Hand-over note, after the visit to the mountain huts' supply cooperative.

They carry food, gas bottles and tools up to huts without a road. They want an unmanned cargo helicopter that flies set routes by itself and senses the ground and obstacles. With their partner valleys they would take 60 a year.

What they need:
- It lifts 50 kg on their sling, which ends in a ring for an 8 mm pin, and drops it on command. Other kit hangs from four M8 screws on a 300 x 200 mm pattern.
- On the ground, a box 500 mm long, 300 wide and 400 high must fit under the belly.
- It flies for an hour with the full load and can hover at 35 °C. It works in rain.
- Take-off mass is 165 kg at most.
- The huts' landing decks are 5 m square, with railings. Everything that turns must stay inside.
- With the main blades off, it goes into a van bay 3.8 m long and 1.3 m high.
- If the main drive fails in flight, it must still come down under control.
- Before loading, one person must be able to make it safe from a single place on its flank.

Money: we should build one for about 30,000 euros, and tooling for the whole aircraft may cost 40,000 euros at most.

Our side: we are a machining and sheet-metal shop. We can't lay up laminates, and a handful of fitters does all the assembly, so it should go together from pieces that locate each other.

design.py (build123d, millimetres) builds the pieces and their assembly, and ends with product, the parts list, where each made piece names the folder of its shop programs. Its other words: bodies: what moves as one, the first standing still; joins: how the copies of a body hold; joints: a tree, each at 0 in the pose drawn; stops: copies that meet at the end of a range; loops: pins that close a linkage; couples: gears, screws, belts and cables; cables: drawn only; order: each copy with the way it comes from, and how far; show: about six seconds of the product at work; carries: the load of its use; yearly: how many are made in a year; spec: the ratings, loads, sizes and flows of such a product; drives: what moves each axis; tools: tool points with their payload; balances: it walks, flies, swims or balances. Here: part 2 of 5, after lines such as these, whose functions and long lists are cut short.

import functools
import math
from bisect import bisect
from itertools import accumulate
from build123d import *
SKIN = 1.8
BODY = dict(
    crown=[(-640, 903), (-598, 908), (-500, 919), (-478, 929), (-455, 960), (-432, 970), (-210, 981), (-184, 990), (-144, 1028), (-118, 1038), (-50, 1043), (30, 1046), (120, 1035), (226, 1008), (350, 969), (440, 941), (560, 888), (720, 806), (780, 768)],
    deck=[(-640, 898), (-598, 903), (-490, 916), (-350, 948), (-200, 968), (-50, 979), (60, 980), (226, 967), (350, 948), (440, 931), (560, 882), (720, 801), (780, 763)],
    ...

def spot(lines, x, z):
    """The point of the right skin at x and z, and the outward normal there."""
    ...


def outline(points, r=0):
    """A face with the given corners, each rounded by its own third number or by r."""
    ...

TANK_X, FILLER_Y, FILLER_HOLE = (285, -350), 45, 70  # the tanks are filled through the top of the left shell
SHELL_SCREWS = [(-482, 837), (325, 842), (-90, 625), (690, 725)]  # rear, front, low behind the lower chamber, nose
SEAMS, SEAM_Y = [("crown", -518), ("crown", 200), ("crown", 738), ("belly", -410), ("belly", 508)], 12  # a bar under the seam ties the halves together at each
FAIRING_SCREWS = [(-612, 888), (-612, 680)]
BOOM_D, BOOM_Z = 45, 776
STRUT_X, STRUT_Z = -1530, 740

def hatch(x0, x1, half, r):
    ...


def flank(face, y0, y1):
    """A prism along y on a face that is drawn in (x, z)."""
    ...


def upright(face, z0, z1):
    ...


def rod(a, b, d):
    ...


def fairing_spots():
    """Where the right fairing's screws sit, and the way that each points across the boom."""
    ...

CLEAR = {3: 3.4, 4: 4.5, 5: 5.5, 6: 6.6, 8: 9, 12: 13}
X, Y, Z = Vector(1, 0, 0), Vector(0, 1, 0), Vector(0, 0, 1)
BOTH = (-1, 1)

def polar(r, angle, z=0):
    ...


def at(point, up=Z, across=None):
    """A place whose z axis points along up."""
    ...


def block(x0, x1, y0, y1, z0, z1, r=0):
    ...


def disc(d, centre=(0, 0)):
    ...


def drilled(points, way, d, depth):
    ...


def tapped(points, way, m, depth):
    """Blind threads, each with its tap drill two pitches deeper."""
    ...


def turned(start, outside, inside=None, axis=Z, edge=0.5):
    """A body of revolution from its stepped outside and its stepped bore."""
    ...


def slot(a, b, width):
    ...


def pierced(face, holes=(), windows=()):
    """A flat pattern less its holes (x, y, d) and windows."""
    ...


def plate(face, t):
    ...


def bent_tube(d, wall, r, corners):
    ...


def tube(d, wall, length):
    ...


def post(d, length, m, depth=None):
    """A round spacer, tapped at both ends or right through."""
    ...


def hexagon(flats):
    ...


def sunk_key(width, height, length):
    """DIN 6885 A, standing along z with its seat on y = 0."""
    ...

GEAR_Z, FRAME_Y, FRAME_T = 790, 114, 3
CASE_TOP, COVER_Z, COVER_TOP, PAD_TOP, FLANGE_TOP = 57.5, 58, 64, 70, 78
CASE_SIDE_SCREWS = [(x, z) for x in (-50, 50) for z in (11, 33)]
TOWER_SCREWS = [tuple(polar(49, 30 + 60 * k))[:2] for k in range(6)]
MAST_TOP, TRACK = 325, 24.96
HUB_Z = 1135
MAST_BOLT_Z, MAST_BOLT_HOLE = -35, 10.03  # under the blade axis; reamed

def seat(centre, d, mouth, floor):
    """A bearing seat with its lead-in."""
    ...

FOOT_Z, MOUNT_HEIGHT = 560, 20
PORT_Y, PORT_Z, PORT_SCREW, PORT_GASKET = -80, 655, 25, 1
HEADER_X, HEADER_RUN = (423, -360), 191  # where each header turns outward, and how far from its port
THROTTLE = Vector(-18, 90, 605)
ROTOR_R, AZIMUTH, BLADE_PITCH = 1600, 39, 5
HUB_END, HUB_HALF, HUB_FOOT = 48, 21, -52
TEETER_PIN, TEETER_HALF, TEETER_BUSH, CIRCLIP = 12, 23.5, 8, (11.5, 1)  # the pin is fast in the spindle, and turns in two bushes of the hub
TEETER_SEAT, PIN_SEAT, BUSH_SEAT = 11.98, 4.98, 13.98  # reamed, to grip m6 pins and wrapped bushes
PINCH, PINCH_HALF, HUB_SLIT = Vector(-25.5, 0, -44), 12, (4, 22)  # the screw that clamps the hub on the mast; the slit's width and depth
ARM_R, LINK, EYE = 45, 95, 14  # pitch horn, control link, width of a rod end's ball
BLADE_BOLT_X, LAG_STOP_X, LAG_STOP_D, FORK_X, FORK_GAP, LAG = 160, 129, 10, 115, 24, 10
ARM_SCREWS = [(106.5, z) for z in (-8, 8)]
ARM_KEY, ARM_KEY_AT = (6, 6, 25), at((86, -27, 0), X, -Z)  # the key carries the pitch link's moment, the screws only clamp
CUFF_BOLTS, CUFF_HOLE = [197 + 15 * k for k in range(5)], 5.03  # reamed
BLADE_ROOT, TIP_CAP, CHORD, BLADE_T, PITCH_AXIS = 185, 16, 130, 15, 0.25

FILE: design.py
BLADE_SPAN, BLADE_SKIN, SKIN_R, GLUE = ROTOR_R - TIP_CAP - BLADE_ROOT, 0.3, 600, 0.05
LAND, SKIN_FROM, SPAR_END, CORE_END = 7.46, 5.2, 17, 93  # half the flat under the cuff; the others count aft from the pitch axis
SPAR_CELLS = [(-14.5, -6.5, 5.4), (6.5, 15.5, 5.6)]  # from, to, half height: the hollows on both sides of the bolt web
THRUST_X, SPINDLE_END = 70, 99.5  # the thrust bearing's washers are backed right across the rollers' track, by the grip nut's lip and the spacer's flange
SPINDLE = (-SPINDLE_END, [(19.99, -26), (19.99, -11, 29), (29, 11), (29, 26, 19.99), (19.99, SPINDLE_END)])
SPINDLE_SPACER = (THRUST_X + 10, [(34, THRUST_X + 13), (23.96, SPINDLE_END)], [(20.03, SPINDLE_END)])  # the outer needle bearing runs on it
SPINDLE_THREAD = (12, 26)
GRIP = (56, [(46, 72), (46, 78, 54), (54, 184)], [(40, THRUST_X + 0.5), (38.9, 74), (36, 83.3), (32, SPINDLE_END - 0.1), (27, SPINDLE_END + 3.2), (22, 111), (0, 184)])
GRIP_NUT = (50, [(46, 56), (38.4, 58), (40, THRUST_X)], [(32, 66), (26, 67), (22, THRUST_X)])  # M40 x 1
SCISSOR_PIVOT, SCISSOR_BALL_R, SCISSOR_FORK, SCISSOR_ARM = Vector(28, 0, -43), 44, 40, 45


def hub_blank():
    side = [(10, 27, 8), (26, HUB_HALF, 0), (HUB_END, HUB_HALF, 0), (HUB_END, -HUB_HALF, 0), (19, -HUB_HALF, 6.5), (19, HUB_FOOT, 3)]
    with BuildPart() as part:
        add(flank(outline(side + [(-x, z, r) for x, z, r in side[::-1]]), -HUB_HALF, HUB_HALF))
        add(flank(outline([(15, -29, 0), (19, -29, 0), (19, -36, 6.5), (35, -36, 7), (35, -50, 6.5), (16, HUB_FOOT, 0), (15, HUB_FOOT, 0)]), -6, 6))
        add(flank(outline([(-15, -29, 0), (-19, -29, 0), (-19, -36, 6.5), (-32, -36, 6), (-32, HUB_FOOT, 6), (-15, HUB_FOOT, 0)]), -PINCH_HALF, PINCH_HALF))
        add(rod(Y * -TEETER_HALF, Y * TEETER_HALF, 22))
        for way in (X, -X):
            add(at(way * 28, way) * upright(pierced(disc(70), [(0, 0, 2 * HUB_HALF - 1)]), 0, 22) & block(-60, 60, -30, 30, -30, 30), mode=Mode.SUBTRACT)
            add(at(way * HUB_END, -way) * turned(0, [(35.2, 0.6, 34), (34, 10), (31, HUB_END)], edge=0), mode=Mode.SUBTRACT)
        seat((0, 0), 25, HUB_FOOT, GEAR_Z + MAST_TOP - HUB_Z)
        drilled([Y * -TEETER_HALF], Y, BUSH_SEAT, 2 * TEETER_HALF)
        drilled([(0, -HUB_HALF, MAST_BOLT_Z)], Y, MAST_BOLT_HOLE, 2 * HUB_HALF)
        drilled([SCISSOR_PIVOT - Y * 6], Y, PIN_SEAT, 12)
        drilled([PINCH], -Y, CLEAR[6], PINCH_HALF)
        drilled([PINCH], Y, 6, PINCH_HALF)
    return part.part


def make_hub():
    with BuildPart() as part:
        add(hub_blank())
        add(block(-35, 0, -HUB_SLIT[0] / 2, HUB_SLIT[0] / 2, HUB_FOOT, HUB_FOOT + HUB_SLIT[1]), mode=Mode.SUBTRACT)
    return part.part


def make_teeter_pin():
    groove, width = CIRCLIP[0], CIRCLIP[1] + 0.1
    with BuildPart() as part:
        add(turned(-TEETER_HALF - 2, [(TEETER_PIN, TEETER_HALF + 2)], edge=0.3))
        for way in (Z, -Z):
            add(at(way * TEETER_HALF, way) * tube(TEETER_PIN + 2, (TEETER_PIN + 2 - groove) / 2, width), mode=Mode.SUBTRACT)
    return part.part


def make_circlip():
    return plate(pierced(disc(15), [(0, 0, CIRCLIP[0])], [hatch(4, 9, 1, 0)]), CIRCLIP[1])


def make_spindle():
    with BuildPart() as part:
        add(turned(*SPINDLE, axis=X))
        drilled([Y * -15], Y, TEETER_SEAT, 30)
        for way in (X, -X):
            tapped([way * -SPINDLE[0]], -way, *SPINDLE_THREAD)
    return part.part


def make_spindle_spacer():
    with BuildPart() as part:
        add(turned(*SPINDLE_SPACER, axis=X, edge=0.3))
        fillet(part.edges().filter_by(GeomType.CIRCLE).filter_by_position(Axis.X, THRUST_X + 12.9, THRUST_X + 13.1).sort_by(lambda e: e.radius)[0], 0.5)
    return part.part


def fork_outline():
    return outline([(GRIP[0] - 4, -24, 0), (BLADE_BOLT_X + 23.5, -24, 22), (BLADE_BOLT_X + 23.5, 24, 22), (GRIP[0] - 4, 24, 0)])


def make_grip():
    with BuildPart() as part:
        add(turned(*GRIP, axis=X))
        add(upright(fork_outline(), -30, 30), mode=Mode.INTERSECT)
        add([block(82, 190, -30, 30, 21 * s, 30 * s) for s in BOTH], mode=Mode.SUBTRACT)
        add(flank(outline([(FORK_X, -FORK_GAP / 2), (200, -FORK_GAP / 2), (200, FORK_GAP / 2), (FORK_X, FORK_GAP / 2)], 8.5), -30, 30), mode=Mode.SUBTRACT)
        drilled([(BLADE_BOLT_X, 0, -21)], Z, 12.05, 42)
        drilled([(LAG_STOP_X, 0, -21)], Z, 6.1, 42)
        tapped([(x, -24, z) for x, z in ARM_SCREWS], Y, 5, 10.5)
        add(ARM_KEY_AT * sunk_key(*ARM_KEY), mode=Mode.SUBTRACT)
    return part.part


def make_grip_nut():
    with BuildPart() as part:
        add(turned(*GRIP_NUT, axis=X))
        for way in (Y, -Y, Z, -Z):
            drilled([X * 53 + way * 23], -way, 3.5, 4)  # for a hook spanner
    return part.part


def make_pitch_arm():
    outer = -ARM_R + EYE / 2
    with BuildPart() as part:
        add(flank(outline([(-7.5, -6.5, 6), (86, -13, 20), (114, -13, 5), (114, 13, 5), (86, 13, 20), (-7.5, 6.5, 6)]), outer, -24))
        add(block(-10, 82, -27, -20, -20, 20), mode=Mode.SUBTRACT)
        add(block(90, 120, -40, -31, -20, 20), mode=Mode.SUBTRACT)
        add(flank(outline([(18, -4.2), (82, -8), (82, 8), (18, 4.2)], 3.5), outer, outer + 5), mode=Mode.SUBTRACT)
        drilled([(0, outer, 0)], Y, 6, 11)
        drilled([(x, -24, z) for x, z in ARM_SCREWS], -Y, CLEAR[5], 7)
        add(ARM_KEY_AT * sunk_key(*ARM_KEY), mode=Mode.SUBTRACT)
    return part.part


def make_cuff():
    """A notch in the heel straddles the lag stop's sleeve, and meets it squarely at each end of the blade's swing."""
    heel, floor, half = LAG_STOP_X - 2.5, LAG_STOP_X + LAG_STOP_D / 2 + 1.5, FORK_GAP / 2 - 0.02
    side = (BLADE_BOLT_X - LAG_STOP_X) * math.sin(math.radians(LAG)) + LAG_STOP_D / 2
    notch = [(heel, 19, 4), (heel, side, 1), (floor, side, 4.5), (floor, -side, 4.5), (heel, -side, 1), (heel, -19, 4)]
    with BuildPart() as part:
        add(upright(outline([(182, -19, 20), (267, -11, 8), (267, 11, 8), (182, 19, 20), *notch]), -half, half))
        add(flank(outline([(BLADE_ROOT - 4.5, -BLADE_T / 2), (280, -BLADE_T / 2), (280, BLADE_T / 2), (BLADE_ROOT - 4.5, BLADE_T / 2)], 4.3), -30, 30), mode=Mode.SUBTRACT)
        drilled([(BLADE_BOLT_X, 0, -half)], Z, BUSH_SEAT, FORK_GAP)
        drilled([(x, 0, -half) for x in CUFF_BOLTS], Z, CUFF_HOLE, FORK_GAP)
    return part.part


def aerofoil(share):
    """(y, half thickness) of NACA 0012 at a share of the chord."""
    half = 0.6 * CHORD * (0.2969 * share**0.5 - 0.126 * share - 0.3516 * share**2 + 0.2843 * share**3 - 0.1015 * share**4)
    return (share - PITCH_AXIS) * CHORD, half + 0.45 * share


def tail_line(y0, y1, under=0):
    """Three points of the arc that the upper skin follows from the land to the trailing edge, or of one so far under it."""
    return [(y, LAND - SKIN_R + math.sqrt((SKIN_R - under) ** 2 - (y - SKIN_FROM) ** 2)) for y in (y0, (y0 + y1) / 2, y1)]


def below(points):
    return [(y, -z) for y, z in points]


def blade_outline(end=aerofoil(1)[0], ledge=0):
    """The section from the nose to end, with a ledge for each skin."""
    nose = [aerofoil(s) for s in (0.004, 0.016, 0.04, 0.08, 0.13)] + [(aerofoil(0.19)[0], LAND)]
    tail = tail_line(SKIN_FROM, end, ledge)
    land = [nose[-1], (SKIN_FROM, LAND)] + tail[:1] * bool(ledge)
    edges = [Edge.make_spline(below(nose)[::-1] + [aerofoil(0)] + nose), Edge.make_line(tail[-1], below(tail)[-1])]
    for side in (list, below):
        edges += [Edge.make_three_point_arc(*side(tail)), *(Edge.make_line(*side(pair)) for pair in zip(land, land[1:]))]
    return Wire(edges)


def spar_section():
    return Face(blade_outline(SPAR_END, BLADE_SKIN + GLUE), [hatch(*cell, 2).outer_wire() for cell in SPAR_CELLS])


def core_section():
    top = tail_line(SPAR_END + GLUE, CORE_END, BLADE_SKIN + GLUE)
    return Face(Wire([*(Edge.make_three_point_arc(*side(top)) for side in (list, below)), *(Edge.make_line(top[k], below(top)[k]) for k in (0, 2))]))


def make_blade():
    """The nose spar, which carries the blade's pull."""
    with BuildPart() as part:
        extrude(Plane.YZ.offset(BLADE_ROOT) * spar_section(), BLADE_SPAN, dir=X)
        drilled([(x, 0, -10) for x in CUFF_BOLTS], Z, CUFF_HOLE, 20)
    return part.part


def make_blade_core():
    with BuildPart() as part:
        extrude(Plane.YZ.offset(BLADE_ROOT) * core_section(), BLADE_SPAN, dir=X)
    return part.part


SKIN_ARC = math.degrees(math.asin((aerofoil(1)[0] - SKIN_FROM) / SKIN_R))


def make_blade_skin():
    """The lower skin, with the middle of its front edge at the origin."""
    with BuildPart() as part:
        with BuildSketch(Plane.XZ):
            Rectangle(BLADE_SPAN, BLADE_SKIN, align=(Align.CENTER, Align.MIN))
        revolve(axis=Axis(Z * SKIN_R, X), revolution_arc=SKIN_ARC)
    return part.part


def make_tip_cap():
    with BuildPart() as part:
        add(Solid.make_loft([Plane.YZ.offset(x) * Pos(shift, 0) * blade_outline().scale(size, about=(0, 0, 0)) for x, size, shift in ((0, 1, 0), (0.6 * TIP_CAP, 0.92, 4), (TIP_CAP, 0.62, 22))]))
        for y0, y1, half in SPAR_CELLS:
            extrude(Plane.YZ * hatch(y0 + 0.2, y1 - 0.2, half - 0.2, 2), 25, dir=-X)
    return part.part


# ---- Swashplate, about the centre of its ball, and its servos
UPPER_PINS, LOWER_PINS, LOWER_R = 14, -14, 60
SWASH_Z = HUB_Z + ARM_R * math.sin(math.radians(BLADE_PITCH)) - LINK - UPPER_PINS
SERVO_ANGLES, HORN, SERVO_FACE = (0, 120, 240), 25, 21
LINK_ROD = (9, LINK - 40, 6, 16)
SERVO_Z = SWASH_Z + LOWER_PINS - LINK
SERVO_SCREWS = [(u, h) for u in (-12.5, 12.5) for h in (12, -30)]
SWASH_SCREWS = [polar(40.5, a, -7.5) for a in (40, 80, 150, 210, 280, 320)]
SWASH_SLEEVE = (-20.5, [(55, -17.4), (53.4, -16.5), (55, -7.5), (60, 6), (108, 22)], [(46.97, 9), (44, 22)])
DECK_Z, DECK_T = GEAR_Z + FLANGE_TOP, 4
GUIDE_PIVOT, GUIDE_SCREWS = Vector(-77, 0, 970), (-69, -85)  # the scissor that keeps the standing ring from turning


def make_turning_ring():
    reach = ARM_R - EYE / 2
    star = [(-30, -18, 14), (-9, -reach + 7, 6.5), (-9, -reach, 1), (9, -reach, 1), (9, -reach + 7, 6.5), (31, -17, 14), (31, EYE / 2, 4.5), (51, EYE / 2, 1), (51, EYE / 2 + 11, 1), (28, EYE / 2 + 11, 6.5), (9, reach - 5, 4.5), (9, reach, 1), (-9, reach, 1), (-9, reach - 7, 6.5), (-30, 18, 14)]
    with BuildPart() as part:
        add(turned(*SWASH_SLEEVE))
        add(upright(pierced(disc(120), windows=[(outline(star) + disc(60)).face()]), 6, 22), mode=Mode.SUBTRACT)
        for way in (Y, -Y):
            tapped([way * reach + Z * UPPER_PINS], -way, 6, 12.6)
        drilled([(SCISSOR_BALL_R, EYE / 2, UPPER_PINS)], Y, 6, 11)
    return part.part


def make_standing_ring():
    reach = LOWER_R - EYE / 2
    with BuildPart() as part:
        with BuildSketch(Plane.XY.offset(-20.5)) as sketch:
            Circle(45)
            for angle in SERVO_ANGLES:
                with Locations(Rot(0, 0, angle) * Pos(reach - 10, 0)):
                    Rectangle(20, 16)
            add(outline([(-LOWER_R - 7, EYE / 2, 1), (-30, EYE / 2, 0), (-30, EYE / 2 + 11, 0), (-LOWER_R - 7, EYE / 2 + 11, 1)]))
            fillet([v for v in sketch.vertices() if Vector(v).length < 50.5], 6.5)
        extrude(amount=13)
        seat((0, 0), 72, -7.5, -16.5)
        drilled([(0, 0, -21)], Z, 67, 5)
        for angle in SERVO_ANGLES:
            tapped([polar(reach, angle, LOWER_PINS)], polar(-1, angle), 6, 12.6)
        drilled([(-LOWER_R, EYE / 2, LOWER_PINS)], Y, 6, 11)
        tapped(SWASH_SCREWS, -Z, 3, 7.5)
    return part.part


def retainer_pattern():
    return pierced(disc(90), [(0, 0, 68)] + [(p.X, p.Y, CLEAR[3]) for p in SWASH_SCREWS])


def make_retainer():
    return plate(retainer_pattern(), 1.5)


def make_spiral_ring():
    return plate(pierced(disc(60), [(0, 0, 53.4)], [outline([(20, -2), (35, -2), (35, 2), (20, 2)])]), 0.8)


def ball_seat(ball, d, width):
    with BuildPart() as part:
        add(turned(-width / 2, [(d, width / 2)], edge=0.3))
        Sphere(ball / 2 + 0.04, mode=Mode.SUBTRACT)
    return part.part


def make_swash_ball():
    with BuildPart() as part:
        Sphere(40.7 / 2)
        Box(50, 50, 28, mode=Mode.INTERSECT)
        Cylinder(12.5, 30, mode=Mode.SUBTRACT)
    return part.part


def make_rod_end():
    """The eye lies round z; the shank and its lock nut point along x."""
    with BuildPart() as part:
        add([ball_seat(14, 19, 6), rod(X * 8, X * 34, 6), at(X * 16, X) * upright(hexagon(9), 0, 4)])
    return part.part


def make_rod_ball():
    with BuildPart() as part:
        Sphere(7)
        Box(20, 20, 11, mode=Mode.INTERSECT)
        Cylinder(4.2, EYE)
        Cylinder(3.02, EYE, mode=Mode.SUBTRACT)
    return part.part


def make_link():
    return post(*LINK_ROD)


def make_scissor_fork():
    with BuildPart() as part:
        add(flank(slot((0, 0), (SCISSOR_FORK, 0), 12), -11, 11))
        add([block(x0, x1, -6.1, 6.1, -7, 7, 3.5) for x0, x1 in ((-15, 11), (SCISSOR_FORK - 17, SCISSOR_FORK + 15))], mode=Mode.SUBTRACT)
        drilled([(0, -11, 0), (SCISSOR_FORK, -11, 0)], Y, 5.05, 22)
    return part.part


def make_scissor_arm():
    with BuildPart() as part:
        add(flank(outline([(-6, -6, 5.5), (SCISSOR_ARM - 20, -6, 0), (SCISSOR_ARM - 20, 6, 0), (-6, 6, 5.5)]), -6, 6))
        drilled([(0, -6, 0)], Y, PIN_SEAT, 12)
        tapped([X * (SCISSOR_ARM - 20)], -X, 6, 15)
    return part.part


def make_guide_post():
    foot, (x, _, z) = DECK_Z + DECK_T, GUIDE_PIVOT
    with BuildPart() as part:
        add(flank(outline([(x - 14, foot, 0), (x + 14, foot, 0), (x + 14, foot + 20, 10), (x + 6, z - 16, 20), (x + 6, z + 6, 5.9), (x - 6, z + 6, 5.9), (x - 6, z - 16, 20), (x - 14, foot + 20, 10)]), -6, 6))
        drilled([GUIDE_PIVOT - Y * 6], Y, PIN_SEAT, 12)
        tapped([(u, 0, foot) for u in GUIDE_SCREWS], Z, 5, 13)
    return part.part


def deck_pattern():
    """The flat base, and each ear as (where its bend starts, the angle that it points to, its width, its face with y up the ear)."""
    pivot, foot, start = LOWER_R + HORN, DECK_Z + 2 * DECK_T, SERVO_FACE - 2 * DECK_T
    up = SERVO_Z - foot
    ear = pierced(outline([(-19, 0, 0), (19, 0, 0), (19, up + 19, 3), (-19, up + 19, 3)]), [(u, up + h, CLEAR[4]) for u, h in SERVO_SCREWS], [slot((0, up), (0, up + 30), 12)])
    with BuildSketch() as base:
        Circle(58)
        add([Rot(0, 0, a) * outline([(40, -32, 0), (pivot + 19, -10, 6), (pivot + 19, start, 0), (40, start, 0)]) for a in SERVO_ANGLES])
        add(outline([(-94, -10, 6), (-45, -16, 0), (-45, 16, 0), (-94, 10, 6)]))
        add([disc(80.6)] + [disc(CLEAR[6], p) for p in TOWER_SCREWS] + [disc(CLEAR[5], (x, 0)) for x in GUIDE_SCREWS], mode=Mode.SUBTRACT)
    return base.sketch.face(), [(polar(pivot, a) + polar(start, a + 90), a + 90, 38, ear) for a in SERVO_ANGLES]


def make_servo_deck():
    base, ears = deck_pattern()
    bend = (disc(4 * DECK_T, (0, 2 * DECK_T)) - disc(2 * DECK_T, (0, 2 * DECK_T))) & outline([(0, -1), (20, -1), (20, 2 * DECK_T), (0, 2 * DECK_T)])
    with BuildPart() as part:
        extrude(base, DECK_T, dir=Z)
        for start, angle, width, face in ears:
            here = Pos(start) * Rot(0, 0, angle - 90)
            add(here * Solid.extrude(Plane.YZ.offset(-width / 2) * bend.face(), X * width))
            add(here * Pos(0, 0, 2 * DECK_T) * flank(face, DECK_T, 2 * DECK_T))
    return part.part


def make_servo():
    """The output axis is y, and the mounting face is y = 0."""
    with BuildPart() as part:
        add(flank(outline([(-16.5, -46), (16.5, -46), (16.5, 18), (-16.5, 18)], 3), 0, 62))
        add([block(s * 15.5, s * 17, y, y + 3, -40, 10) for s in BOTH for y in (24, 31, 38, 45)], mode=Mode.SUBTRACT)
        add(rod((0, 62, -30), (0, 68, -30), 12))
        drilled([(0, 0, 0)], Y, 10, 14)
        drilled([(u, 0, h) for u, h in SERVO_SCREWS], Y, 4, 10)
    return part.part


def make_servo_horn():
    face = EYE / 2 - SERVO_FACE
    with BuildPart() as part:
        add([rod(Y * face, Y * 13.9, 9.94), flank(slot((0, 0), (-HORN, 0), 14), face, face + 6)])
        drilled([(-HORN, face, 0)], Y, 6, 6)
    return part.part


# ---- Exhausts. Each pipe has its own frame: z along the flow from the chamber's inlet, x toward the other pipe
PIPE_Y, PIPE_SLOPE = -255, 1.3
PIPE_INLETS = (Vector(326, PIPE_Y, 741), Vector(-278, PIPE_Y, 621))
PIPE_WAYS = [Vector(-s * math.cos(math.radians(PIPE_SLOPE)), 0, s * math.sin(math.radians(PIPE_SLOPE))) for s in (1, -1)]
PIPES = [at(p, way, way.cross(Y)) for p, way in zip(PIPE_INLETS, PIPE_WAYS)]
HEADER_D, HEADER_WALL, HEADER_BEND, HEADER_LEG, CORE_D = 28, 1.5, 45, 78, 18
CHAMBER = [(14.05, 0), (14.05, 33), (35.2, 216), (35.2, 318), (9.05, 503), (9.05, 518)]  # inside radius, distance from the inlet
CHAMBER_T = 0.8
SILENCER_AT, SILENCER_LENGTH, SILENCER_D = 562, 196, 52
SILENCER_CAP = (-7, [(24, -4), (SILENCER_D, 0), (48.5, 12)], [(18.1, 6), (41, 12)])
CAP_SCREWS = [polar(SILENCER_D / 2, 90 + 120 * k, 7) for k in range(3)]
OUTLET, OUTLET_BEND = [(0, 0, 0), (0, 0, 58), (52, 0, 66)], 30
BAND_AT, NECK_BAND_AT = (612, 600), 7
SOCKET = (-12, [(35, 40)], [(HEADER_D + 0.1, 0), (HEADER_D + 0.1, 15, HEADER_D + 1), (32, 40)])  # its slit mouth is clamped on a graphite sleeve
SOCKET_SLIT, SOCKET_CLAMP, NECK_COLLAR = (3, 15), (27, 12), (14, 19)  # width and depth; start and length of each
INLET_CAP = (-4, [(SILENCER_D, 0), (48.5, 12)], SILENCER_CAP[2])
INLET_SCREWS, INLET_FLANGE_T = [polar(17, 60 * k) for k in range(6)], 2
INNER_CORNERS = [Vector(x, PORT_Y, PORT_Z) for x in HEADER_X]
OUTER_CORNERS = [p + way * ((x - p.X) / way.X) for p, way, x in zip(PIPE_INLETS, PIPE_WAYS, HEADER_X)]
HEADER_WAYS = [(b - a).normalized() for a, b in zip(INNER_CORNERS, OUTER_CORNERS)]
INNER_HEADER = [(0, 0, 0), (0, 0, HEADER_RUN), (HEADER_LEG, 0, HEADER_RUN)]
HANGER_POSTS = [(303, 706), (-345, 706)]  # front, rear
HANGER_T, TAB = 3, 3
# A tube on the right frame, bright inside, stands between each header and the edge of the shell's opening, with air on both sides
HEADER_SHIELD, SHIELD_MOUTHS = (50, 1.5), [(35, -35, -15), (24, 0, 0)]  # diameter and wall; the outer ends: place along the socket, mitre and bevel
SHIELD_FLANGE_T, SHIELD_FLANGE_BORE, SHIELD_BOLTS, SHIELD_LEANS = 3, 48, [(0, 62), (0, -72)], (-12, 12)
SHIELD_FLANGE = [(34, 0, 31), (0, 85, 8), (-34, 0, 31), (0, -97, 8)]
SHIELD_FLANGES = [at(c + way * ((FRAME_Y + FRAME_T + SHIELD_FLANGE_T / 2 + PORT_Y) / -way.Y) + Y * (SHIELD_FLANGE_T / 2), -Y, X) * Rot(0, 0, lean) for c, way, lean in zip(INNER_CORNERS, HEADER_WAYS, SHIELD_LEANS)]


def outer_header_line(k):
    """From the socket to 20 inside the chamber's neck, about the outer corner."""
    return [INNER_CORNERS[k] + HEADER_WAYS[k] * (HEADER_LEG + 0.5) - OUTER_CORNERS[k], Vector(), PIPE_INLETS[k] + PIPE_WAYS[k] * 20 - OUTER_CORNERS[k]]


def make_inner_header():
    return bent_tube(HEADER_D, HEADER_WALL, HEADER_BEND, INNER_HEADER)


def make_header_wrap():
    """Keeps the header's heat off the tanks and the leads, and runs on through the shell's opening."""
    cuff, mouth = HEADER_LEG + SOCKET[0], HEADER_LEG + SOCKET_CLAMP[0] - 1
    with BuildPart() as part:
        add(bent_tube(HEADER_D + 6, 3, HEADER_BEND, [(0, 0, 14), INNER_HEADER[1], (cuff - 3, 0, HEADER_RUN)]))
        add(Pos(0, 0, HEADER_RUN) * turned(cuff - 3, [(41, mouth)], [(HEADER_D, cuff), (35, mouth)], axis=X, edge=0))
    return part.part


def header_shield_ends(k):
    """Place, mitre and bevel of the foot and of the mouth, in the socket's frame. The foot lies flat on the flange."""
    way = HEADER_WAYS[k]
    return ((FRAME_Y + FRAME_T + SHIELD_FLANGE_T + PORT_Y) / -way.Y - HEADER_LEG, -math.degrees(math.asin(way.Z)), 0), SHIELD_MOUTHS[k]


def header_shield(k):
    d, wall = HEADER_SHIELD
    with BuildPart() as part:
        with BuildSketch():
            Circle(d / 2)
            Circle(d / 2 - wall, mode=Mode.SUBTRACT)
        extrude(amount=HEADER_LEG, both=True)
        for (z, *angles), keep in zip(header_shield_ends(k), (Keep.TOP, Keep.BOTTOM)):
            split(bisect_by=Plane(Z * z, z_dir=(*(-math.tan(math.radians(a)) for a in angles), 1)), keep=keep)
    return part.part


def make_front_header_shield():
    return header_shield(0)


def make_rear_header_shield():
    return header_shield(1)


def shield_flange_pattern():
    """Spans the frame's window, and leads the shield's heat into the frame."""
    return pierced(outline(SHIELD_FLANGE), [(0, 0, SHIELD_FLANGE_BORE)] + [(*p, CLEAR[5]) for p in SHIELD_BOLTS])


def make_shield_flange():
    return plate(shield_flange_pattern(), SHIELD_FLANGE_T)


def shield_bolts():
    """Their places in the side frame, as (x, z)."""
    return [((p := (flange * Pos(*bolt)).position).X, p.Z) for flange in SHIELD_FLANGES for bolt in SHIELD_BOLTS]


def make_upper_header():
    return bent_tube(HEADER_D, HEADER_WALL, HEADER_BEND, outer_header_line(0))


def make_lower_header():
    return bent_tube(HEADER_D, HEADER_WALL, HEADER_BEND, outer_header_line(1))


def make_header_socket():
    (width, depth), mouth = SOCKET_SLIT, SOCKET[1][-1][1]
    with BuildPart() as part:
        add(turned(*SOCKET))
        add(block(-20, 20, -width / 2, width / 2, mouth - depth, mouth), mode=Mode.SUBTRACT)
    return part.part


def make_socket_clamp():
    """Its bolt lies across the band, on +x."""
    width = SOCKET_CLAMP[1]
    with BuildPart() as part:
        add([turned(0, [(37, width)], edge=0.3), rod((21, -11, width / 2), (21, 11, width / 2), 8), rod((21, 11, width / 2), (21, 17, width / 2), 5)])
        drilled([(0, 0, 0)], Z, 35, width)
    return part.part


def make_neck_collar():
    return tube(NECK_D + 4, 2, NECK_COLLAR[1])


def port_flange_pattern():
    return pierced(slot((-14, 0), (14, 0), 40), [(0, 0, HEADER_D + 0.2)] + [(s * PORT_SCREW, 0, CLEAR[6]) for s in BOTH])


def make_port_flange():
    return plate(port_flange_pattern(), 4)


def chamber_form(grow, more=0):
    line = [(r + grow, z + (-more if k == 0 else more if k == len(CHAMBER) - 1 else 0)) for k, (r, z) in enumerate(CHAMBER)]
    return Solid.revolve(Plane.XZ * Face(Wire.make_polygon([(0, line[0][1]), *line, (0, line[-1][1])])), 360, Axis.Z)


def make_chamber_half():
    with BuildPart() as part:
        add(chamber_form(CHAMBER_T))
        add(chamber_form(0, 1), mode=Mode.SUBTRACT)
        split(bisect_by=Plane.YZ.offset(0.05))
    return part.part


def make_core_tube():
    start = CHAMBER[-2][1]
    with BuildPart() as part:
        add(tube(CORE_D, 1, SILENCER_AT + SILENCER_LENGTH - start - 0.5))
        for k in range(10):
            drilled([(X, Y)[k % 2] * -10 + Z * (SILENCER_AT - start + 26 + 16 * k)], (X, Y)[k % 2], 6.5, 20)
    return part.part


def make_silencer_sleeve():
    with BuildPart() as part:
        add(tube(SILENCER_D, 1.5, SILENCER_LENGTH))
        for p in CAP_SCREWS:
            for q in (p, Vector(-p.X, p.Y, SILENCER_LENGTH - p.Z)):
                drilled([q + Vector(q.X, q.Y) / 26], Vector(-q.X, -q.Y).normalized(), CLEAR[3], 4)
    return part.part


def silencer_cap(profile, screws=()):
    with BuildPart() as part:
        add(turned(*profile))
        for p in CAP_SCREWS:
            drilled([p], Vector(-p.X, -p.Y).normalized(), 3, 7)
        if screws:
            tapped([p + Z * profile[0] for p in screws], Z, 3, 7)
    return part.part


def make_silencer_cap():
    return silencer_cap(SILENCER_CAP)


def make_inlet_cap():
    return silencer_cap(INLET_CAP, INLET_SCREWS)

def inlet_flange_pattern():
    return pierced(disc(44), [(0, 0, CORE_D + 0.2)] + [(p.X, p.Y, CLEAR[3]) for p in INLET_SCREWS])


def make_inlet_flange():
    return plate(inlet_flange_pattern(), INLET_FLANGE_T)


def make_outlet():
    return bent_tube(CORE_D, 1, OUTLET_BEND, OUTLET)


def band(d, width):
    """A lined band clamp round z, whose tab points along x."""
    with BuildPart() as part:
        add(turned(-width / 2, [(d + 6, width / 2)], edge=0.8))
        add(flank(outline([(0, -7, 0), (d / 2 + 19, -7, 5), (d / 2 + 19, 7, 5), (0, 7, 0)]), -TAB / 2, TAB / 2))
        drilled([Z * -width], Z, d, 2 * width)
        drilled([(d / 2 + 12, -5, 0)], Y, CLEAR[5], 10)
    return part.part


NECK_D = 2 * (CHAMBER[0][0] + CHAMBER_T)
BAND_HOLES = [[(PIPES[k] * Pos(NECK_D / 2 + 12, 0, NECK_BAND_AT)).position, (PIPES[1 - k] * Pos(SILENCER_D / 2 + 12, 0, BAND_AT[1 - k])).position] for k in (0, 1)]


def hanger_pattern(k):
    holes, (x, z) = [(p.X, p.Z) for p in BAND_HOLES[k]], HANGER_POSTS[k]
    top = max(holes, key=lambda p: p[1])
    return pierced((slot(*holes, 15) + slot(top, (x, z), 14)).face(), [(*p, CLEAR[5]) for p in holes] + [(x, z, CLEAR[6])])


def make_front_hanger():
    return plate(hanger_pattern(0), HANGER_T)


def make_rear_hanger():
    return plate(hanger_pattern(1), HANGER_T)


HANGER_Y = PIPE_Y + TAB / 2 + HANGER_T  # the inner face
HANGER_POST = (12, -HANGER_Y - FRAME_Y - FRAME_T, 6, 15)


def make_hanger_post():
    return post(*HANGER_POST)


# The guard's two ends, foot and top; its thickness; the depth of its flanges; the length of its posts
GUARD, GUARD_T, GUARD_DEPTH, GUARD_GAP = (-530, 580, 563, 799), 1.2, 80, 50


def make_guard_post():
    """Screwed through the hanger into its post, it carries the guard."""
    with BuildPart() as part:
        extrude(hexagon(10), GUARD_GAP)
        add(rod(Z * GUARD_GAP, Z * (GUARD_GAP + 16), 6))
        drilled([(0, 0, 0)], Z, 6, 15)
    return part.part


def make_exhaust_guard():
    """A slotted channel over both pipes, with y up and its inner face on z = 0. The outlets end in its round windows."""
    (x0, x1, low, top), t, deep = GUARD, GUARD_T, -GUARD_DEPTH
    tips = [(p.X, p.Z) for p in ((outlet * Pos(OUTLET[-1])).position for outlet in PLACES["Outlet"])]
    columns, rows = [(x0 + x1) / 2 + 72 * k for k in range(-7, 8)], [(low + top) / 2 + 16 * k for k in range(-6, 7)]
    gap = lambda x, h: slot((x - 26, h), (x + 26, h), 6)
    with BuildPart() as part:
        extrude(Plane.YZ.offset(x0) * outline([(low, deep, 0), (low, t, 4), (top, t, 4), (top, deep, 0), (top - t, deep, 0), (top - t, 0, 4 - t), (low + t, 0, 4 - t), (low + t, deep, 0)]), x1 - x0, dir=X)
        add([upright(gap(x, y), -1, t + 1) for x in columns for y in rows if all(abs(x - u) > 36 or abs(y - v) > 28 for u, v in HANGER_POSTS + tips)], mode=Mode.SUBTRACT)
        add([flank(gap(x, z), low - 1, top + 1) for x in columns for z in (-62, -46, -30, -14)], mode=Mode.SUBTRACT)
        drilled([(*p, 0) for p in HANGER_POSTS], Z, CLEAR[6], t)
        drilled([(*p, 0) for p in tips], Z, 40, t)
    return part.part


# ---- Landing gear. A hoop lies in its own yz plane, with the skid axes on z = 0
SKID_D, LEG_D, LEG_WALL, TRACK_Y, RAKE = 25, 28, 2, 302, 13.3
HOOP_TOP, HOOP_HALF, HOOP_BEND = 562, 140, 56
FEET_X = (-381, 440)
HOOP_HEIGHT = (HOOP_TOP - SKID_D / 2) / math.cos(math.radians(RAKE))
HOOPS = [Pos(x, 0, SKID_D / 2) * Rot(0, 0, turn) * Rot(0, RAKE, 0) for x, turn in zip(FEET_X, (0, 180))]
HOOP_X = [(h * Pos(0, 0, HOOP_HEIGHT)).position.X for h in HOOPS]
SKID_BEND = 120
SKID = [(-516, 0, 11), (-430, 0, 0), (516, 0, 0), (611, 0, 30)]
RAIL_D, RAIL_Z, BRACE_D, BRACE_Z, BRACE_LENGTH, STRUT_FOOT_Z = 14, 486, 16, 240, 545, 450
HOOK_SCREWS = (30, 76)
HOSE_TIES, DRAIN_HOSE, DRAIN_DROP = range(-190, 251, 110), 7, 11.5


def leg(height, side=-1):
    """The point of a leg's axis at a height above the ground, in its hoop's frame."""
    up = (height - SKID_D / 2) / math.cos(math.radians(RAKE))
    return Vector(0, side * (TRACK_Y + (HOOP_HALF - TRACK_Y) * up / HOOP_HEIGHT), up)


def leg_frame(side):
    """At the foot of a leg: y up the leg, z outward."""
    up = (leg(HOOP_TOP, side) - leg(SKID_D / 2, side)).normalized()
    return at(leg(SKID_D / 2, side), X.cross(up) * -side, X * -side)


HOOP = [leg(19), leg(HOOP_TOP), leg(HOOP_TOP, 1), leg(19, 1)]
LEVEL = Vector(math.cos(math.radians(RAKE)), 0, math.sin(math.radians(RAKE)))  # the skids' direction in a hoop's frame
STRUT_FEET = [(HOOPS[0] * Pos(leg(STRUT_FOOT_Z, s))).position for s in BOTH]
STRUT_HEADS = [Vector(STRUT_X, s * (6 + EYE / 2), STRUT_Z) for s in BOTH]
STRUT_WAYS = [(b - a).normalized() for a, b in zip(STRUT_FEET, STRUT_HEADS)]
STRUT_D, STRUT_WALL = LEG_D, LEG_WALL  # it buckles at 5600 N, and under load it bends at 39 Hz, clear of twice the rotor's speed
STRUT_PLUG = (-10, [(15, 0, STRUT_D), (STRUT_D - 2 * STRUT_WALL - 0.1, 25)])
STRUT_SKEW = abs(STRUT_WAYS[0].dot((HOOPS[0] * leg_frame(-1)).y_axis.direction))
STRUT_SEAT, STRUT_HEAD_SEAT = (LEG_D / 2 + r * STRUT_SKEW for r in (7.5, 5))
STRUT_LENGTH = (STRUT_HEADS[0] - STRUT_FEET[0]).length - STRUT_SEAT - 40
RAIL_ENDS = [(h * Pos(leg(RAIL_Z, s))).position for h, s in zip(HOOPS, (1, -1))]


def hoop_holes(front):
    """Cross holes as (centre, direction, diameter)."""
    if front:
        return [((leg_frame(s) * Pos(0, h, 0)).position, leg_frame(s).z_axis.direction, CLEAR[4]) for s in BOTH for h in HOOK_SCREWS]
    struts = [(leg(STRUT_FOOT_Z, s), (HOOPS[0].inverse() * at((0, 0, 0), way)).z_axis.direction, CLEAR[6]) for s, way in zip(BOTH, STRUT_WAYS)]
    return struts + [(leg(BRACE_Z, s), X, CLEAR[5]) for s in BOTH]


def hoop(front):
    with BuildPart() as part:
        add(bent_tube(LEG_D, LEG_WALL, HOOP_BEND, HOOP))
        drilled([leg(SKID_D / 2, s) - LEVEL * 30 for s in BOTH], LEVEL, SKID_D, 60)
        for centre, way, d in hoop_holes(front):
            drilled([centre - way * 20], way, d, 40)
    return part.part


def make_front_hoop():
    return hoop(True)


def make_rear_hoop():
    return hoop(False)


def make_skid():
    return bent_tube(SKID_D, LEG_WALL, SKID_BEND, SKID)


def rail_copes():
    """The leg's axis at each end of the left rail, as (point, direction) in the rail's frame."""
    return [(end - RAIL_ENDS[0], (h * leg_frame(s)).y_axis.direction) for end, h, s in zip(RAIL_ENDS, HOOPS, (1, -1))]


def make_rail():
    with BuildPart() as part:
        add(at(X * 9, X) * tube(RAIL_D, 1.5, RAIL_ENDS[1].X - RAIL_ENDS[0].X - 18))
        for point, way in rail_copes():
            drilled([point - way * 25], way, LEG_D, 50)
    return part.part


def make_brace():
    with BuildPart() as part:
        add(at(Y * -BRACE_LENGTH / 2, Y) * tube(BRACE_D, 1.5, BRACE_LENGTH))
        drilled([(-10, leg(BRACE_Z, s).Y, 0) for s in BOTH], X, CLEAR[5], 20)
    return part.part


def make_hose_tie():
    """Round the rail, along z, and the drain hose below it."""
    loop = lambda more: make_hull([*disc(RAIL_D + more).edges(), *disc(DRAIN_HOSE + more, (0, -DRAIN_DROP)).edges()]).face()
    return plate(pierced(loop(2.4), windows=[loop(0)]), 8)


def hook_pattern():
    curl = (disc(42, (27, 58)) - disc(28, (27, 58))) - outline([(27, 58), (0, 52), (0, 20), (42, 26)])
    return pierced((slot((0, 26), (0, 80), 18) + curl).face(), [(0, h, CLEAR[4]) for h in HOOK_SCREWS])


def make_hook():
    return plate(hook_pattern(), 3)


SADDLE_Y, SADDLE_SCREW, SADDLE_SIDE = 70, 21, (18, 14)


def half_clamp(d, screw, height, z0, z1, m):
    """The cap of a split clamp round z. It lies on -y, and stops 0.5 short of the split."""
    with BuildPart() as part:
        add(upright(outline([(-screw - 7, -0.5, 0), (-screw - 7, -height, 2), (-screw + 7, -height, 3.5), (-d / 4, -d / 2 - 5, 12), (d / 4, -d / 2 - 5, 12), (screw - 7, -height, 3.5), (screw + 7, -height, 2), (screw + 7, -0.5, 0)]), z0, z1))
        drilled([(0, 0, z0)], Z, d, z1 - z0)
        drilled([(s * screw, 0, (z0 + z1) / 2) for s in BOTH], -Y, CLEAR[m], height)
    return part.part


def make_saddle():
    """Round z, which runs from its inner end to the side frame; y is up."""
    width = FRAME_Y - SADDLE_Y
    with BuildPart() as part:
        add(block(-28, 28, 0, 21, 0, width, 2))
        drilled([(0, 0, 0)], Z, LEG_D, width)
        drilled([(0, 0, width)], -Z, LEG_D + 2, 18)  # room for the start of the bend
        tapped([(s * SADDLE_SCREW, 0, 10) for s in BOTH], Y, 6, 14)
        tapped([(s * SADDLE_SIDE[0], SADDLE_SIDE[1], width) for s in BOTH], -Z, 6, 14)
    return part.part


def make_saddle_cap():
    return half_clamp(LEG_D, SADDLE_SCREW, 14, 0, 20, 6)


# ---- Boom and tail
BOOM_ROOT, BOOM_INLET, BOOM_END, TAIL_X = -222, -520, -2170, -2225
BULKHEAD_X, BULKHEAD_T, BULKHEAD_SCREWS, BOOM_SCREW = (-232, -470), 16, (-10, -30), 30
TAIL_BOLTS = (BOOM_END + 16, BOOM_END + 46)
BOOM_WALL, INLET_D = 1.2, 18
TAIL_MOUNT = (-84, [(54, 0), (BOOM_D - 2 * BOOM_WALL - 0.2, 60)], [(0, -16), (32, 60)])
MOTOR_Y, FIN_Y, FIN_T, PROP_Y, PROP_D, PROP_TILT = 4, 18, 5, -62, 720, 6.3
MOTOR_SCREWS = [tuple(polar(16, 45 + 90 * k))[:2] for k in range(4)]
AERIAL_SCREWS = [(31, z) for z in (-10, 10)]  # from the motor's axis
FIN = [(49, 33), (-29, 33), (-37, -40, 30), (-135, -446), (-82, -434, 10), (-28, -442), (38, -108, 60)]
FIN_WINDOWS = [[(34, -36), (2, -36), (-10, -136), (27, -114)], [(24, -130), (-12, -152), (-17, -198), (5, -226)], [(1, -246), (-19, -222), (-33, -372), (-24, -366)], [(-16, -46), (-29, -46), (-48, -124), (-29, -132)], [(-52, -372), (-66, -300), (-108, -408), (-84, -402)]]
FORMER_T, COLLAR_SLIT = 10, 3
COLLAR_PINCH, COLLAR_EARS, COLLAR_BOLT_HOLE = 27.5, (16, 33), 6.1  # the pinch screw over the boom's axis; the ears' half width and top
FORMER_X = FAIRING_SCREWS[0][0]
WASHER = 3  # rubber, on both sides of the skin
WASHER_BEVEL = 12
STACK = 2 * WASHER + SKIN
SEAM_BAR, SEAM_WASHER, SEAM_DROP = (12, 40, 6), 1.5, 0.35  # the skin falls away from the seam by the last


def make_boom():
    with BuildPart() as part:
        add(at((0, 0, 0), X) * tube(BOOM_D, BOOM_WALL, BOOM_ROOT - BOOM_END))
        drilled([(x - BOOM_END, 0, -30) for x in TAIL_BOLTS], Z, CLEAR[5], 60)
        drilled([(BOOM_INLET - BOOM_END, 0, -30)], Z, INLET_D, 15)
    return part.part


def make_boom_grommet():
    """Drawn as it sits in the boom's wall."""
    wall = lambda more: at(X * -20, X) * tube(BOOM_D + 2 * more, BOOM_WALL + 2 * more, 40)
    with BuildPart() as part:
        add((rod((0, 0, -30), (0, 0, 0), INLET_D + 5) & wall(1.5)) - wall(0))
        add(rod((0, 0, -30), (0, 0, 0), INLET_D) & wall(1.5))
        drilled([(0, 0, -30)], Z, INLET_D - 4, 30)
    return part.part


def make_bulkhead():
    """Across the frames along x, with the boom along z and y up."""
    with BuildPart() as part:
        add(block(-FRAME_Y, FRAME_Y, -40, 0, 0, BULKHEAD_T, 2))
        drilled([(0, 0, 0)], Z, BOOM_D, BULKHEAD_T)
        add([block(s * 42, s * 94, -33, -7, 0, BULKHEAD_T, 7) for s in BOTH], mode=Mode.SUBTRACT)
        tapped([(s * BOOM_SCREW, 0, BULKHEAD_T / 2) for s in BOTH], -Y, 6, 14)
        for s in BOTH:
            tapped([(s * FRAME_Y, y, BULKHEAD_T / 2) for y in BULKHEAD_SCREWS], -X * s, 6, 14)
    return part.part


def make_boom_cap():
    return half_clamp(BOOM_D, BOOM_SCREW, 14, 0, BULKHEAD_T, 6)


def collar_blank():
    """Round z, with y up: a solid lug below for the struts, and ears above for the pinch screw."""
    low, (half, top) = STRUT_Z - BOOM_Z - 7, COLLAR_EARS
    with BuildPart() as part:
        with BuildSketch(Plane.XY.offset(-8)) as sketch:
            Circle(BOOM_D / 2 + 4)
            add(outline([(-6, 0, 0), (-6, low, 1), (6, low, 1), (6, 0, 0)]))
            add(outline([(-half, 0, 0), (half, 0, 0), (half, top, 1), (-half, top, 1)]))
            fillet([v for v in sketch.vertices() if -26 < v.Y < -25 or 20 < v.Y < 22], 4.5)
            Circle(BOOM_D / 2, mode=Mode.SUBTRACT)
        extrude(amount=16)
        drilled([(-6, STRUT_Z - BOOM_Z, 0)], X, COLLAR_BOLT_HOLE, 12)
        drilled([(0, COLLAR_PINCH, 0)], -X, CLEAR[4], half)
        drilled([(0, COLLAR_PINCH, 0)], X, 4, half)
    return part.part


def make_strut_collar():
    with BuildPart() as part:
        add(collar_blank())
        add(block(-COLLAR_SLIT / 2, COLLAR_SLIT / 2, 0, 60, -10, 10), mode=Mode.SUBTRACT)
    return part.part


def former_pads():
    """Where each screw of the fairing enters, and its outward direction, in the former's plane."""
    return [(Vector(s * p.Y, p.Z - BOOM_Z) - (way := Vector(s * n.Y, n.Z)) * (STACK + SKIN) / 2, way) for p, n in fairing_spots() for s in (1, -1)]


def former_pattern():
    arms = []
    for end, way in former_pads():
        knee, side = end - way * 16, Z.cross(way) * 6
        arms += [slot((0, 0), knee, 12), outline([tuple(p)[:2] for p in (knee - side, end - side, end + side, knee + side)])]
    return pierced((disc(BOOM_D + 12) + arms).face(), [(0, 0, BOOM_D + 0.15)])


def make_former():
    """Carries the front of the fairing."""
    with BuildPart() as part:
        add(upright(former_pattern(), -FORMER_T / 2, FORMER_T / 2))
        for end, way in former_pads():
            tapped([end], -way, 5, 10)
    return part.part


def make_skin_washer():
    """Its flat side lies on the post or under the head, its bevel on the skin."""
    with BuildPart() as part:
        add(turned(0, [(13, 2 * WASHER)], [(5.3, 2 * WASHER)], edge=0))
        split(bisect_by=Plane((0, 0, WASHER), z_dir=Z.rotate(Axis.Y, WASHER_BEVEL)), keep=Keep.BOTTOM)
    return part.part


def make_seam_bar():
    """Its top face is z = 0."""
    with BuildPart() as part:
        Box(*SEAM_BAR, align=(Align.CENTER, Align.CENTER, Align.MAX))
        drilled([Y * (s * SEAM_Y) for s in BOTH], -Z, 5, SEAM_BAR[2])
    return part.part


def make_strut():
    return tube(STRUT_D, STRUT_WALL, STRUT_LENGTH)


def make_strut_plug():
    with BuildPart() as part:
        add(turned(*STRUT_PLUG))
        tapped([(0, 0, STRUT_PLUG[0])], Z, 6, 18)
    return part.part


def make_tail_mount():
    """Along x, with the boom's end at the origin."""
    axis = TAIL_X - BOOM_END
    with BuildPart() as part:
        add(turned(*TAIL_MOUNT, axis=X))
        add([block(-90, -3, -30, MOTOR_Y, -30, 30), block(-90, -3, FIN_Y, 30, -30, 30)], mode=Mode.SUBTRACT)
        drilled([(axis + x, MOTOR_Y, z) for x, z in MOTOR_SCREWS], Y, CLEAR[4], 16)
        tapped([(axis + x, FIN_Y, z) for x, z in AERIAL_SCREWS], -Y, 4, 9)
        drilled([(x - BOOM_END, 0, -30) for x in TAIL_BOLTS], Z, CLEAR[5], 60)
    return part.part


def fin_pattern():
    return pierced(outline(FIN, 4), [(*p, CLEAR[4]) for p in MOTOR_SCREWS + AERIAL_SCREWS], [outline(w, 3) for w in FIN_WINDOWS])


def make_fin():
    return plate(fin_pattern(), FIN_T)


def make_aerial():
    """A satellite helix above a datalink whip, on one foot; the fin is at y = 0."""
    with BuildPart() as part:
        add([block(-7, 18, 0, 5, -16, 16), block(6, 18, 0, 12, -16, 16), Pos(12, 13, 0) * turned(-164, [(9, -90), (12, -18), (16, 30), (25, 76)], edge=2)])
        drilled([(0, 0, z) for _, z in AERIAL_SCREWS], Y, CLEAR[4], 5)
    return part.part


def make_tail_stator():
    with BuildPart() as part:
        add(turned(0, [(70, 16), (62, 42)], [(0, 12), (15, 42)]))
        drilled(MOTOR_SCREWS, Z, 4, 9)
    return part.part


def make_tail_bell():
    face = MOTOR_Y - PROP_Y - 8
    with BuildPart() as part:
        add(turned(17, [(75, 44), (75, 51, 52), (32, face), (8, face + 36)], [(64, 42.5), (0, face + 36)]))
        add(rod(Z * 12.1, Z * 43, 14.94))
    return part.part


def make_propeller():
    """Round z, its blades along x. Each row is radius, chord, leading edge, twist and thickness."""
    rows = [(14, 30, 15, 18, 11), (45, 36, 17, 24, 10), (80, 58, 20, 21, 8), (120, 68, 22, 17, 7), (190, 60, 21, 13, 5.5), (260, 44, 18, 10, 4), (325, 28, 14, 8, 2.8), (352, 17, 10, 7, 2), (PROP_D / 2, 6, 4, 7, 1.2)]
    shape = [(0, 0), (0.06, 0.33), (0.3, 0.5), (0.7, 0.3), (1, 0.03), (1, -0.03), (0.7, -0.3), (0.3, -0.5), (0.06, -0.33)]
    sections = []
    for r, chord, lead, twist, t in rows:
        points = [Plane.YZ.offset(r).from_local_coords(Vector(lead - u * chord, v * t).rotate(Axis.Z, -twist)) for u, v in shape[5:] + shape[:5]]
        sections.append(Wire([Edge.make_spline(points, parameters=list(range(9))), Edge.make_line(points[-1], points[0])]))
    with BuildPart() as part:
        Cylinder(24, 16)
        add([Rot(0, 0, a) * Solid.make_loft(sections) for a in (0, 180)])
        Cylinder(4.02, 20, mode=Mode.SUBTRACT)
    return part.part


# ---- Frame, trays and what they carry
BAR, TRAY_T, TRAY_HALF, BAR_SCREW_Y, RADAR_SCREW_Y = 12, 2, 106, 94, 30
SHIELD_SCREW_Y, SHIELD_T, SHIELD_DROP = (45, 78), 1, 12  # the rear shield hangs so far under its bars
TRAYS = dict(front_tank=(TANK_X[0], 706, 100), rear_tank=(TANK_X[1], 706, 100), power=(430, 592, 85), control=(-370, 592, 85))  # middle, top, half length
BAFFLE, BAFFLE_ENDS, BAFFLE_BARS = Pos(492, 0, 703) * Rot(0, 66, 0), (-122, 124), (-75, 112)  # turns the radiators' hot air away from tank and electrics, and out at the chin
BAFFLE_NOTCHES, BAFFLE_NOTCH_Y = ((96, 30), (0, -55)), 50
RADARS = [Pos(633, 0, 539), Pos(-555, 0, 529) * Rot(0, 0, 180)]
RADAR_TOP, RADAR_SCREW_X = 110, -77
TRAY_BARS = [Pos(x + s * (half - 12), 0, z - TRAY_T - BAR / 2) for x, z, half in TRAYS.values() for s in BOTH] + [BAFFLE * Pos(x, 0, -TRAY_T - BAR / 2) for x in BAFFLE_BARS]
BARS = TRAY_BARS + [Pos((r * Pos(RADAR_SCREW_X, 0, RADAR_TOP + BAR / 2)).position) for r in RADARS]
RADIATORS = [Pos(468, 0, 923) * Rot(0, 22, 0), Pos(623, 0, 860) * Rot(0, 16, 0)]
RADIATOR_SCREWS = [(22, -56), (90, -56)]
RADIATOR, RADIATOR_KNEE, RADIATOR_SPOUT = (112, 210, 56), (72, 103, -102), (24, 113, -32)  # the fans draw 0.26 m3/s through both cores, which takes 14 kW from the coolant
SPIGOT, SPIGOT_RAKE, SPIGOT_LEANS = 28, 10, {-1: 45, 1: 20}  # under the fans the tails are cranked forward and inward, so that hose and clamp clear fans and frame
RADIATOR_TAILS = {s: Pos(RADIATOR_KNEE[0], s * RADIATOR_KNEE[1], RADIATOR_KNEE[2]) * Rot(0, -SPIGOT_RAKE, 0) * Rot(-s * lean, 0, 0) * Pos(0, 0, -SPIGOT) for s, lean in SPIGOT_LEANS.items()}
PUMP_INLET, PUMP_OUTLET = (46, 0, 50), (-46, 0, 22)
FAN, FAN_DEPTH, FAN_PITCH = 92, 38, 82.5
FAN_SCREWS = [(a * FAN_PITCH / 2, b * (FAN + FAN_PITCH) / 2) for a in BOTH for b in BOTH]
TRIM, TRIM_SECTION, TRIM_SCREW_Z = Vector(738, 0, 722), (20, 40), 12  # a steel bar in the nose balances the tail
RAIL_BOLTS, RAIL_BOLT_Z, RAIL_TOP = (-120, 0, 80, 200), 566, FOOT_Z - MOUNT_HEIGHT
CARGO_BOLTS = [(x, y) for x in (-150, 150) for y in (-100, 100)]
CARGO_Z, CARGO_T = 499, 6
CARGO_POST = (16, RAIL_TOP - 4 - CARGO_Z - CARGO_T, 8)
ENGINE_RAIL = (-170, 250)
RELEASE_SCREWS = [(x, y) for x in (-22, 62) for y in (-15, 15)]
FUEL_PUMP = Vector(-150, FRAME_Y, 700)
FUEL_PUMP_SCREWS = [(FUEL_PUMP.X + s * 20, FUEL_PUMP.Z + s * 8) for s in BOTH]
# On the outside of the left frame: the middle and the size of each vessel, the batteries' shelf and the switch panel
COLLECTOR, COLLECTOR_SIZE, BOTTLE, BOTTLE_SIZE = Vector(-165, FRAME_Y + FRAME_T, 634), (100, 36, 100), Vector(545, FRAME_Y + FRAME_T, 712), (90, 28, 92)
COLLECTOR_SCREWS, BOTTLE_SCREWS = [(-40, 45), (40, -45)], [(-30, -10), (30, -10)]
COLLECTOR_TAILS = dict(front=(30, -12, 14), rear=(-35, -12, 24), pump=(-5, -12, -22))
VESSEL_SCREWS = [(middle.X + x, middle.Z + z) for middle, screws in ((COLLECTOR, COLLECTOR_SCREWS), (BOTTLE, BOTTLE_SCREWS)) for x, z in screws]
SHELF, SHELF_T, SHELF_EARS, SHELF_SCREW_Z = Vector(216, FRAME_Y + FRAME_T, 714), 3, (-142, 0, 142), -17
SHELF_SCREWS = [(SHELF.X + x, SHELF.Z + SHELF_SCREW_Z) for x in SHELF_EARS]
PANEL_X, PANEL_Z, PANEL_HALF, PANEL_POST = -145, 800, 69, (12, 58, 5, 12)
PANEL_SCREWS, PANEL = [(PANEL_X + s * PANEL_HALF, PANEL_Z) for s in BOTH], (-35, 0, 35)  # arming plug, master switch, stop switch
# The loom climbs the outside of the left frame and runs along its top edge, clear of belt, generator and exhaust. A clip is (x, z, the angle from its cables to its screw)
LOOM = [(-245, 640), (-245, 858), (392, 858), (392, 640)]
LOOM_CLIPS = [(LOOM[0][0], z, 0) for z in (715, 822)] + [(x, LOOM[1][1], -90) for x in (-200, -80, 100, 220, 352)] + [(LOOM[3][0], 738, 0)]
LEAD_CLIPS = {-1: [(-190, 594, -90), (-90, 594, -90), (-276, 606, 90), (-77, 606, 90)], 1: [(130, 674, 90), (25, 674, 90), (162, 606, 90), (-90, 712, -90)]}  # inside the right and the left frame
LOOM_CLIP, LEAD_CLIP, CLIP_T = (18, 34, 3, 17), (10.4, 10.4, 5.1, 12), 1.2  # the opening's width, height and corner, and the distance to the screw
THROTTLE_SERVO = Pos(THROTTLE.X, FRAME_Y, THROTTLE.Z + LINK) * Rot(0, 90, 0) * Rot(0, 0, 180)
SHELL_POSTS = [round(-spot(BODY, x, z)[0].Y - (STACK + SKIN) / 2 - FRAME_Y - FRAME_T, 1) for x, z in SHELL_SCREWS]
REAR_POST, FRONT_POST, LOW_POST, NOSE_POST = ((12, length, 5, 12 if length > 40 else None) for length in SHELL_POSTS)
FRAME_OUTLINE = [(-492, 852), (-492, 628), (-452, 555), (520, 555), (585, 660), (660, 680, 30), (752, 690), (752, 750), (712, 788), (470, 880), (425, 852, 30)]
FRAME_WINDOWS = [
    [(-455, 612), (-290, 612), (-290, 682), (-455, 682)], [(-440, 735), (-262, 735), (-440, 830)], [(-255, 760), (-255, 830), (-390, 830)],
    [(-262, 600), (-100, 600), (-100, 672), (-262, 672)], [(-205, 725), (-85, 725), (-85, 830), (-205, 830)], [(-70, 585), (150, 585), (150, 668), (-70, 668)],
    [(20, 715), (165, 715), (165, 775), (20, 775)], [(175, 600), (335, 600), (335, 680), (175, 680)], [(360, 612), (500, 612), (500, 712), (404, 725), (360, 662)],
    [(190, 735), (400, 735), (190, 830)], [(430, 745), (430, 822), (260, 822)], [(470, 732), (670, 715), (670, 764), (470, 835)],
]


def frame_holes():
    """The screws through both side frames, as (x, z), by what they hold."""
    return dict(
        case=[(x, GEAR_Z + z) for x, z in CASE_SIDE_SCREWS],
        bulkheads=[(x, BOOM_Z + z) for x in BULKHEAD_X for z in BULKHEAD_SCREWS],
        saddles=[(x + s * SADDLE_SIDE[0], HOOP_TOP + SADDLE_SIDE[1]) for x in HOOP_X for s in BOTH],
        radiators=[((p := (r * Pos(x, 0, z)).position).X, p.Z) for r in RADIATORS for x, z in RADIATOR_SCREWS],
        bars=[(bar.position.X, bar.position.Z) for bar in BARS],
        rails=[(x, RAIL_BOLT_Z) for x in RAIL_BOLTS],
        trim=[(TRIM.X, TRIM.Z + s * TRIM_SCREW_Z) for s in BOTH],
    )


def clip_screws(clips, size):
    return [(x + (p := polar(size[3], angle)).X, z + p.Y) for x, z, angle in clips]
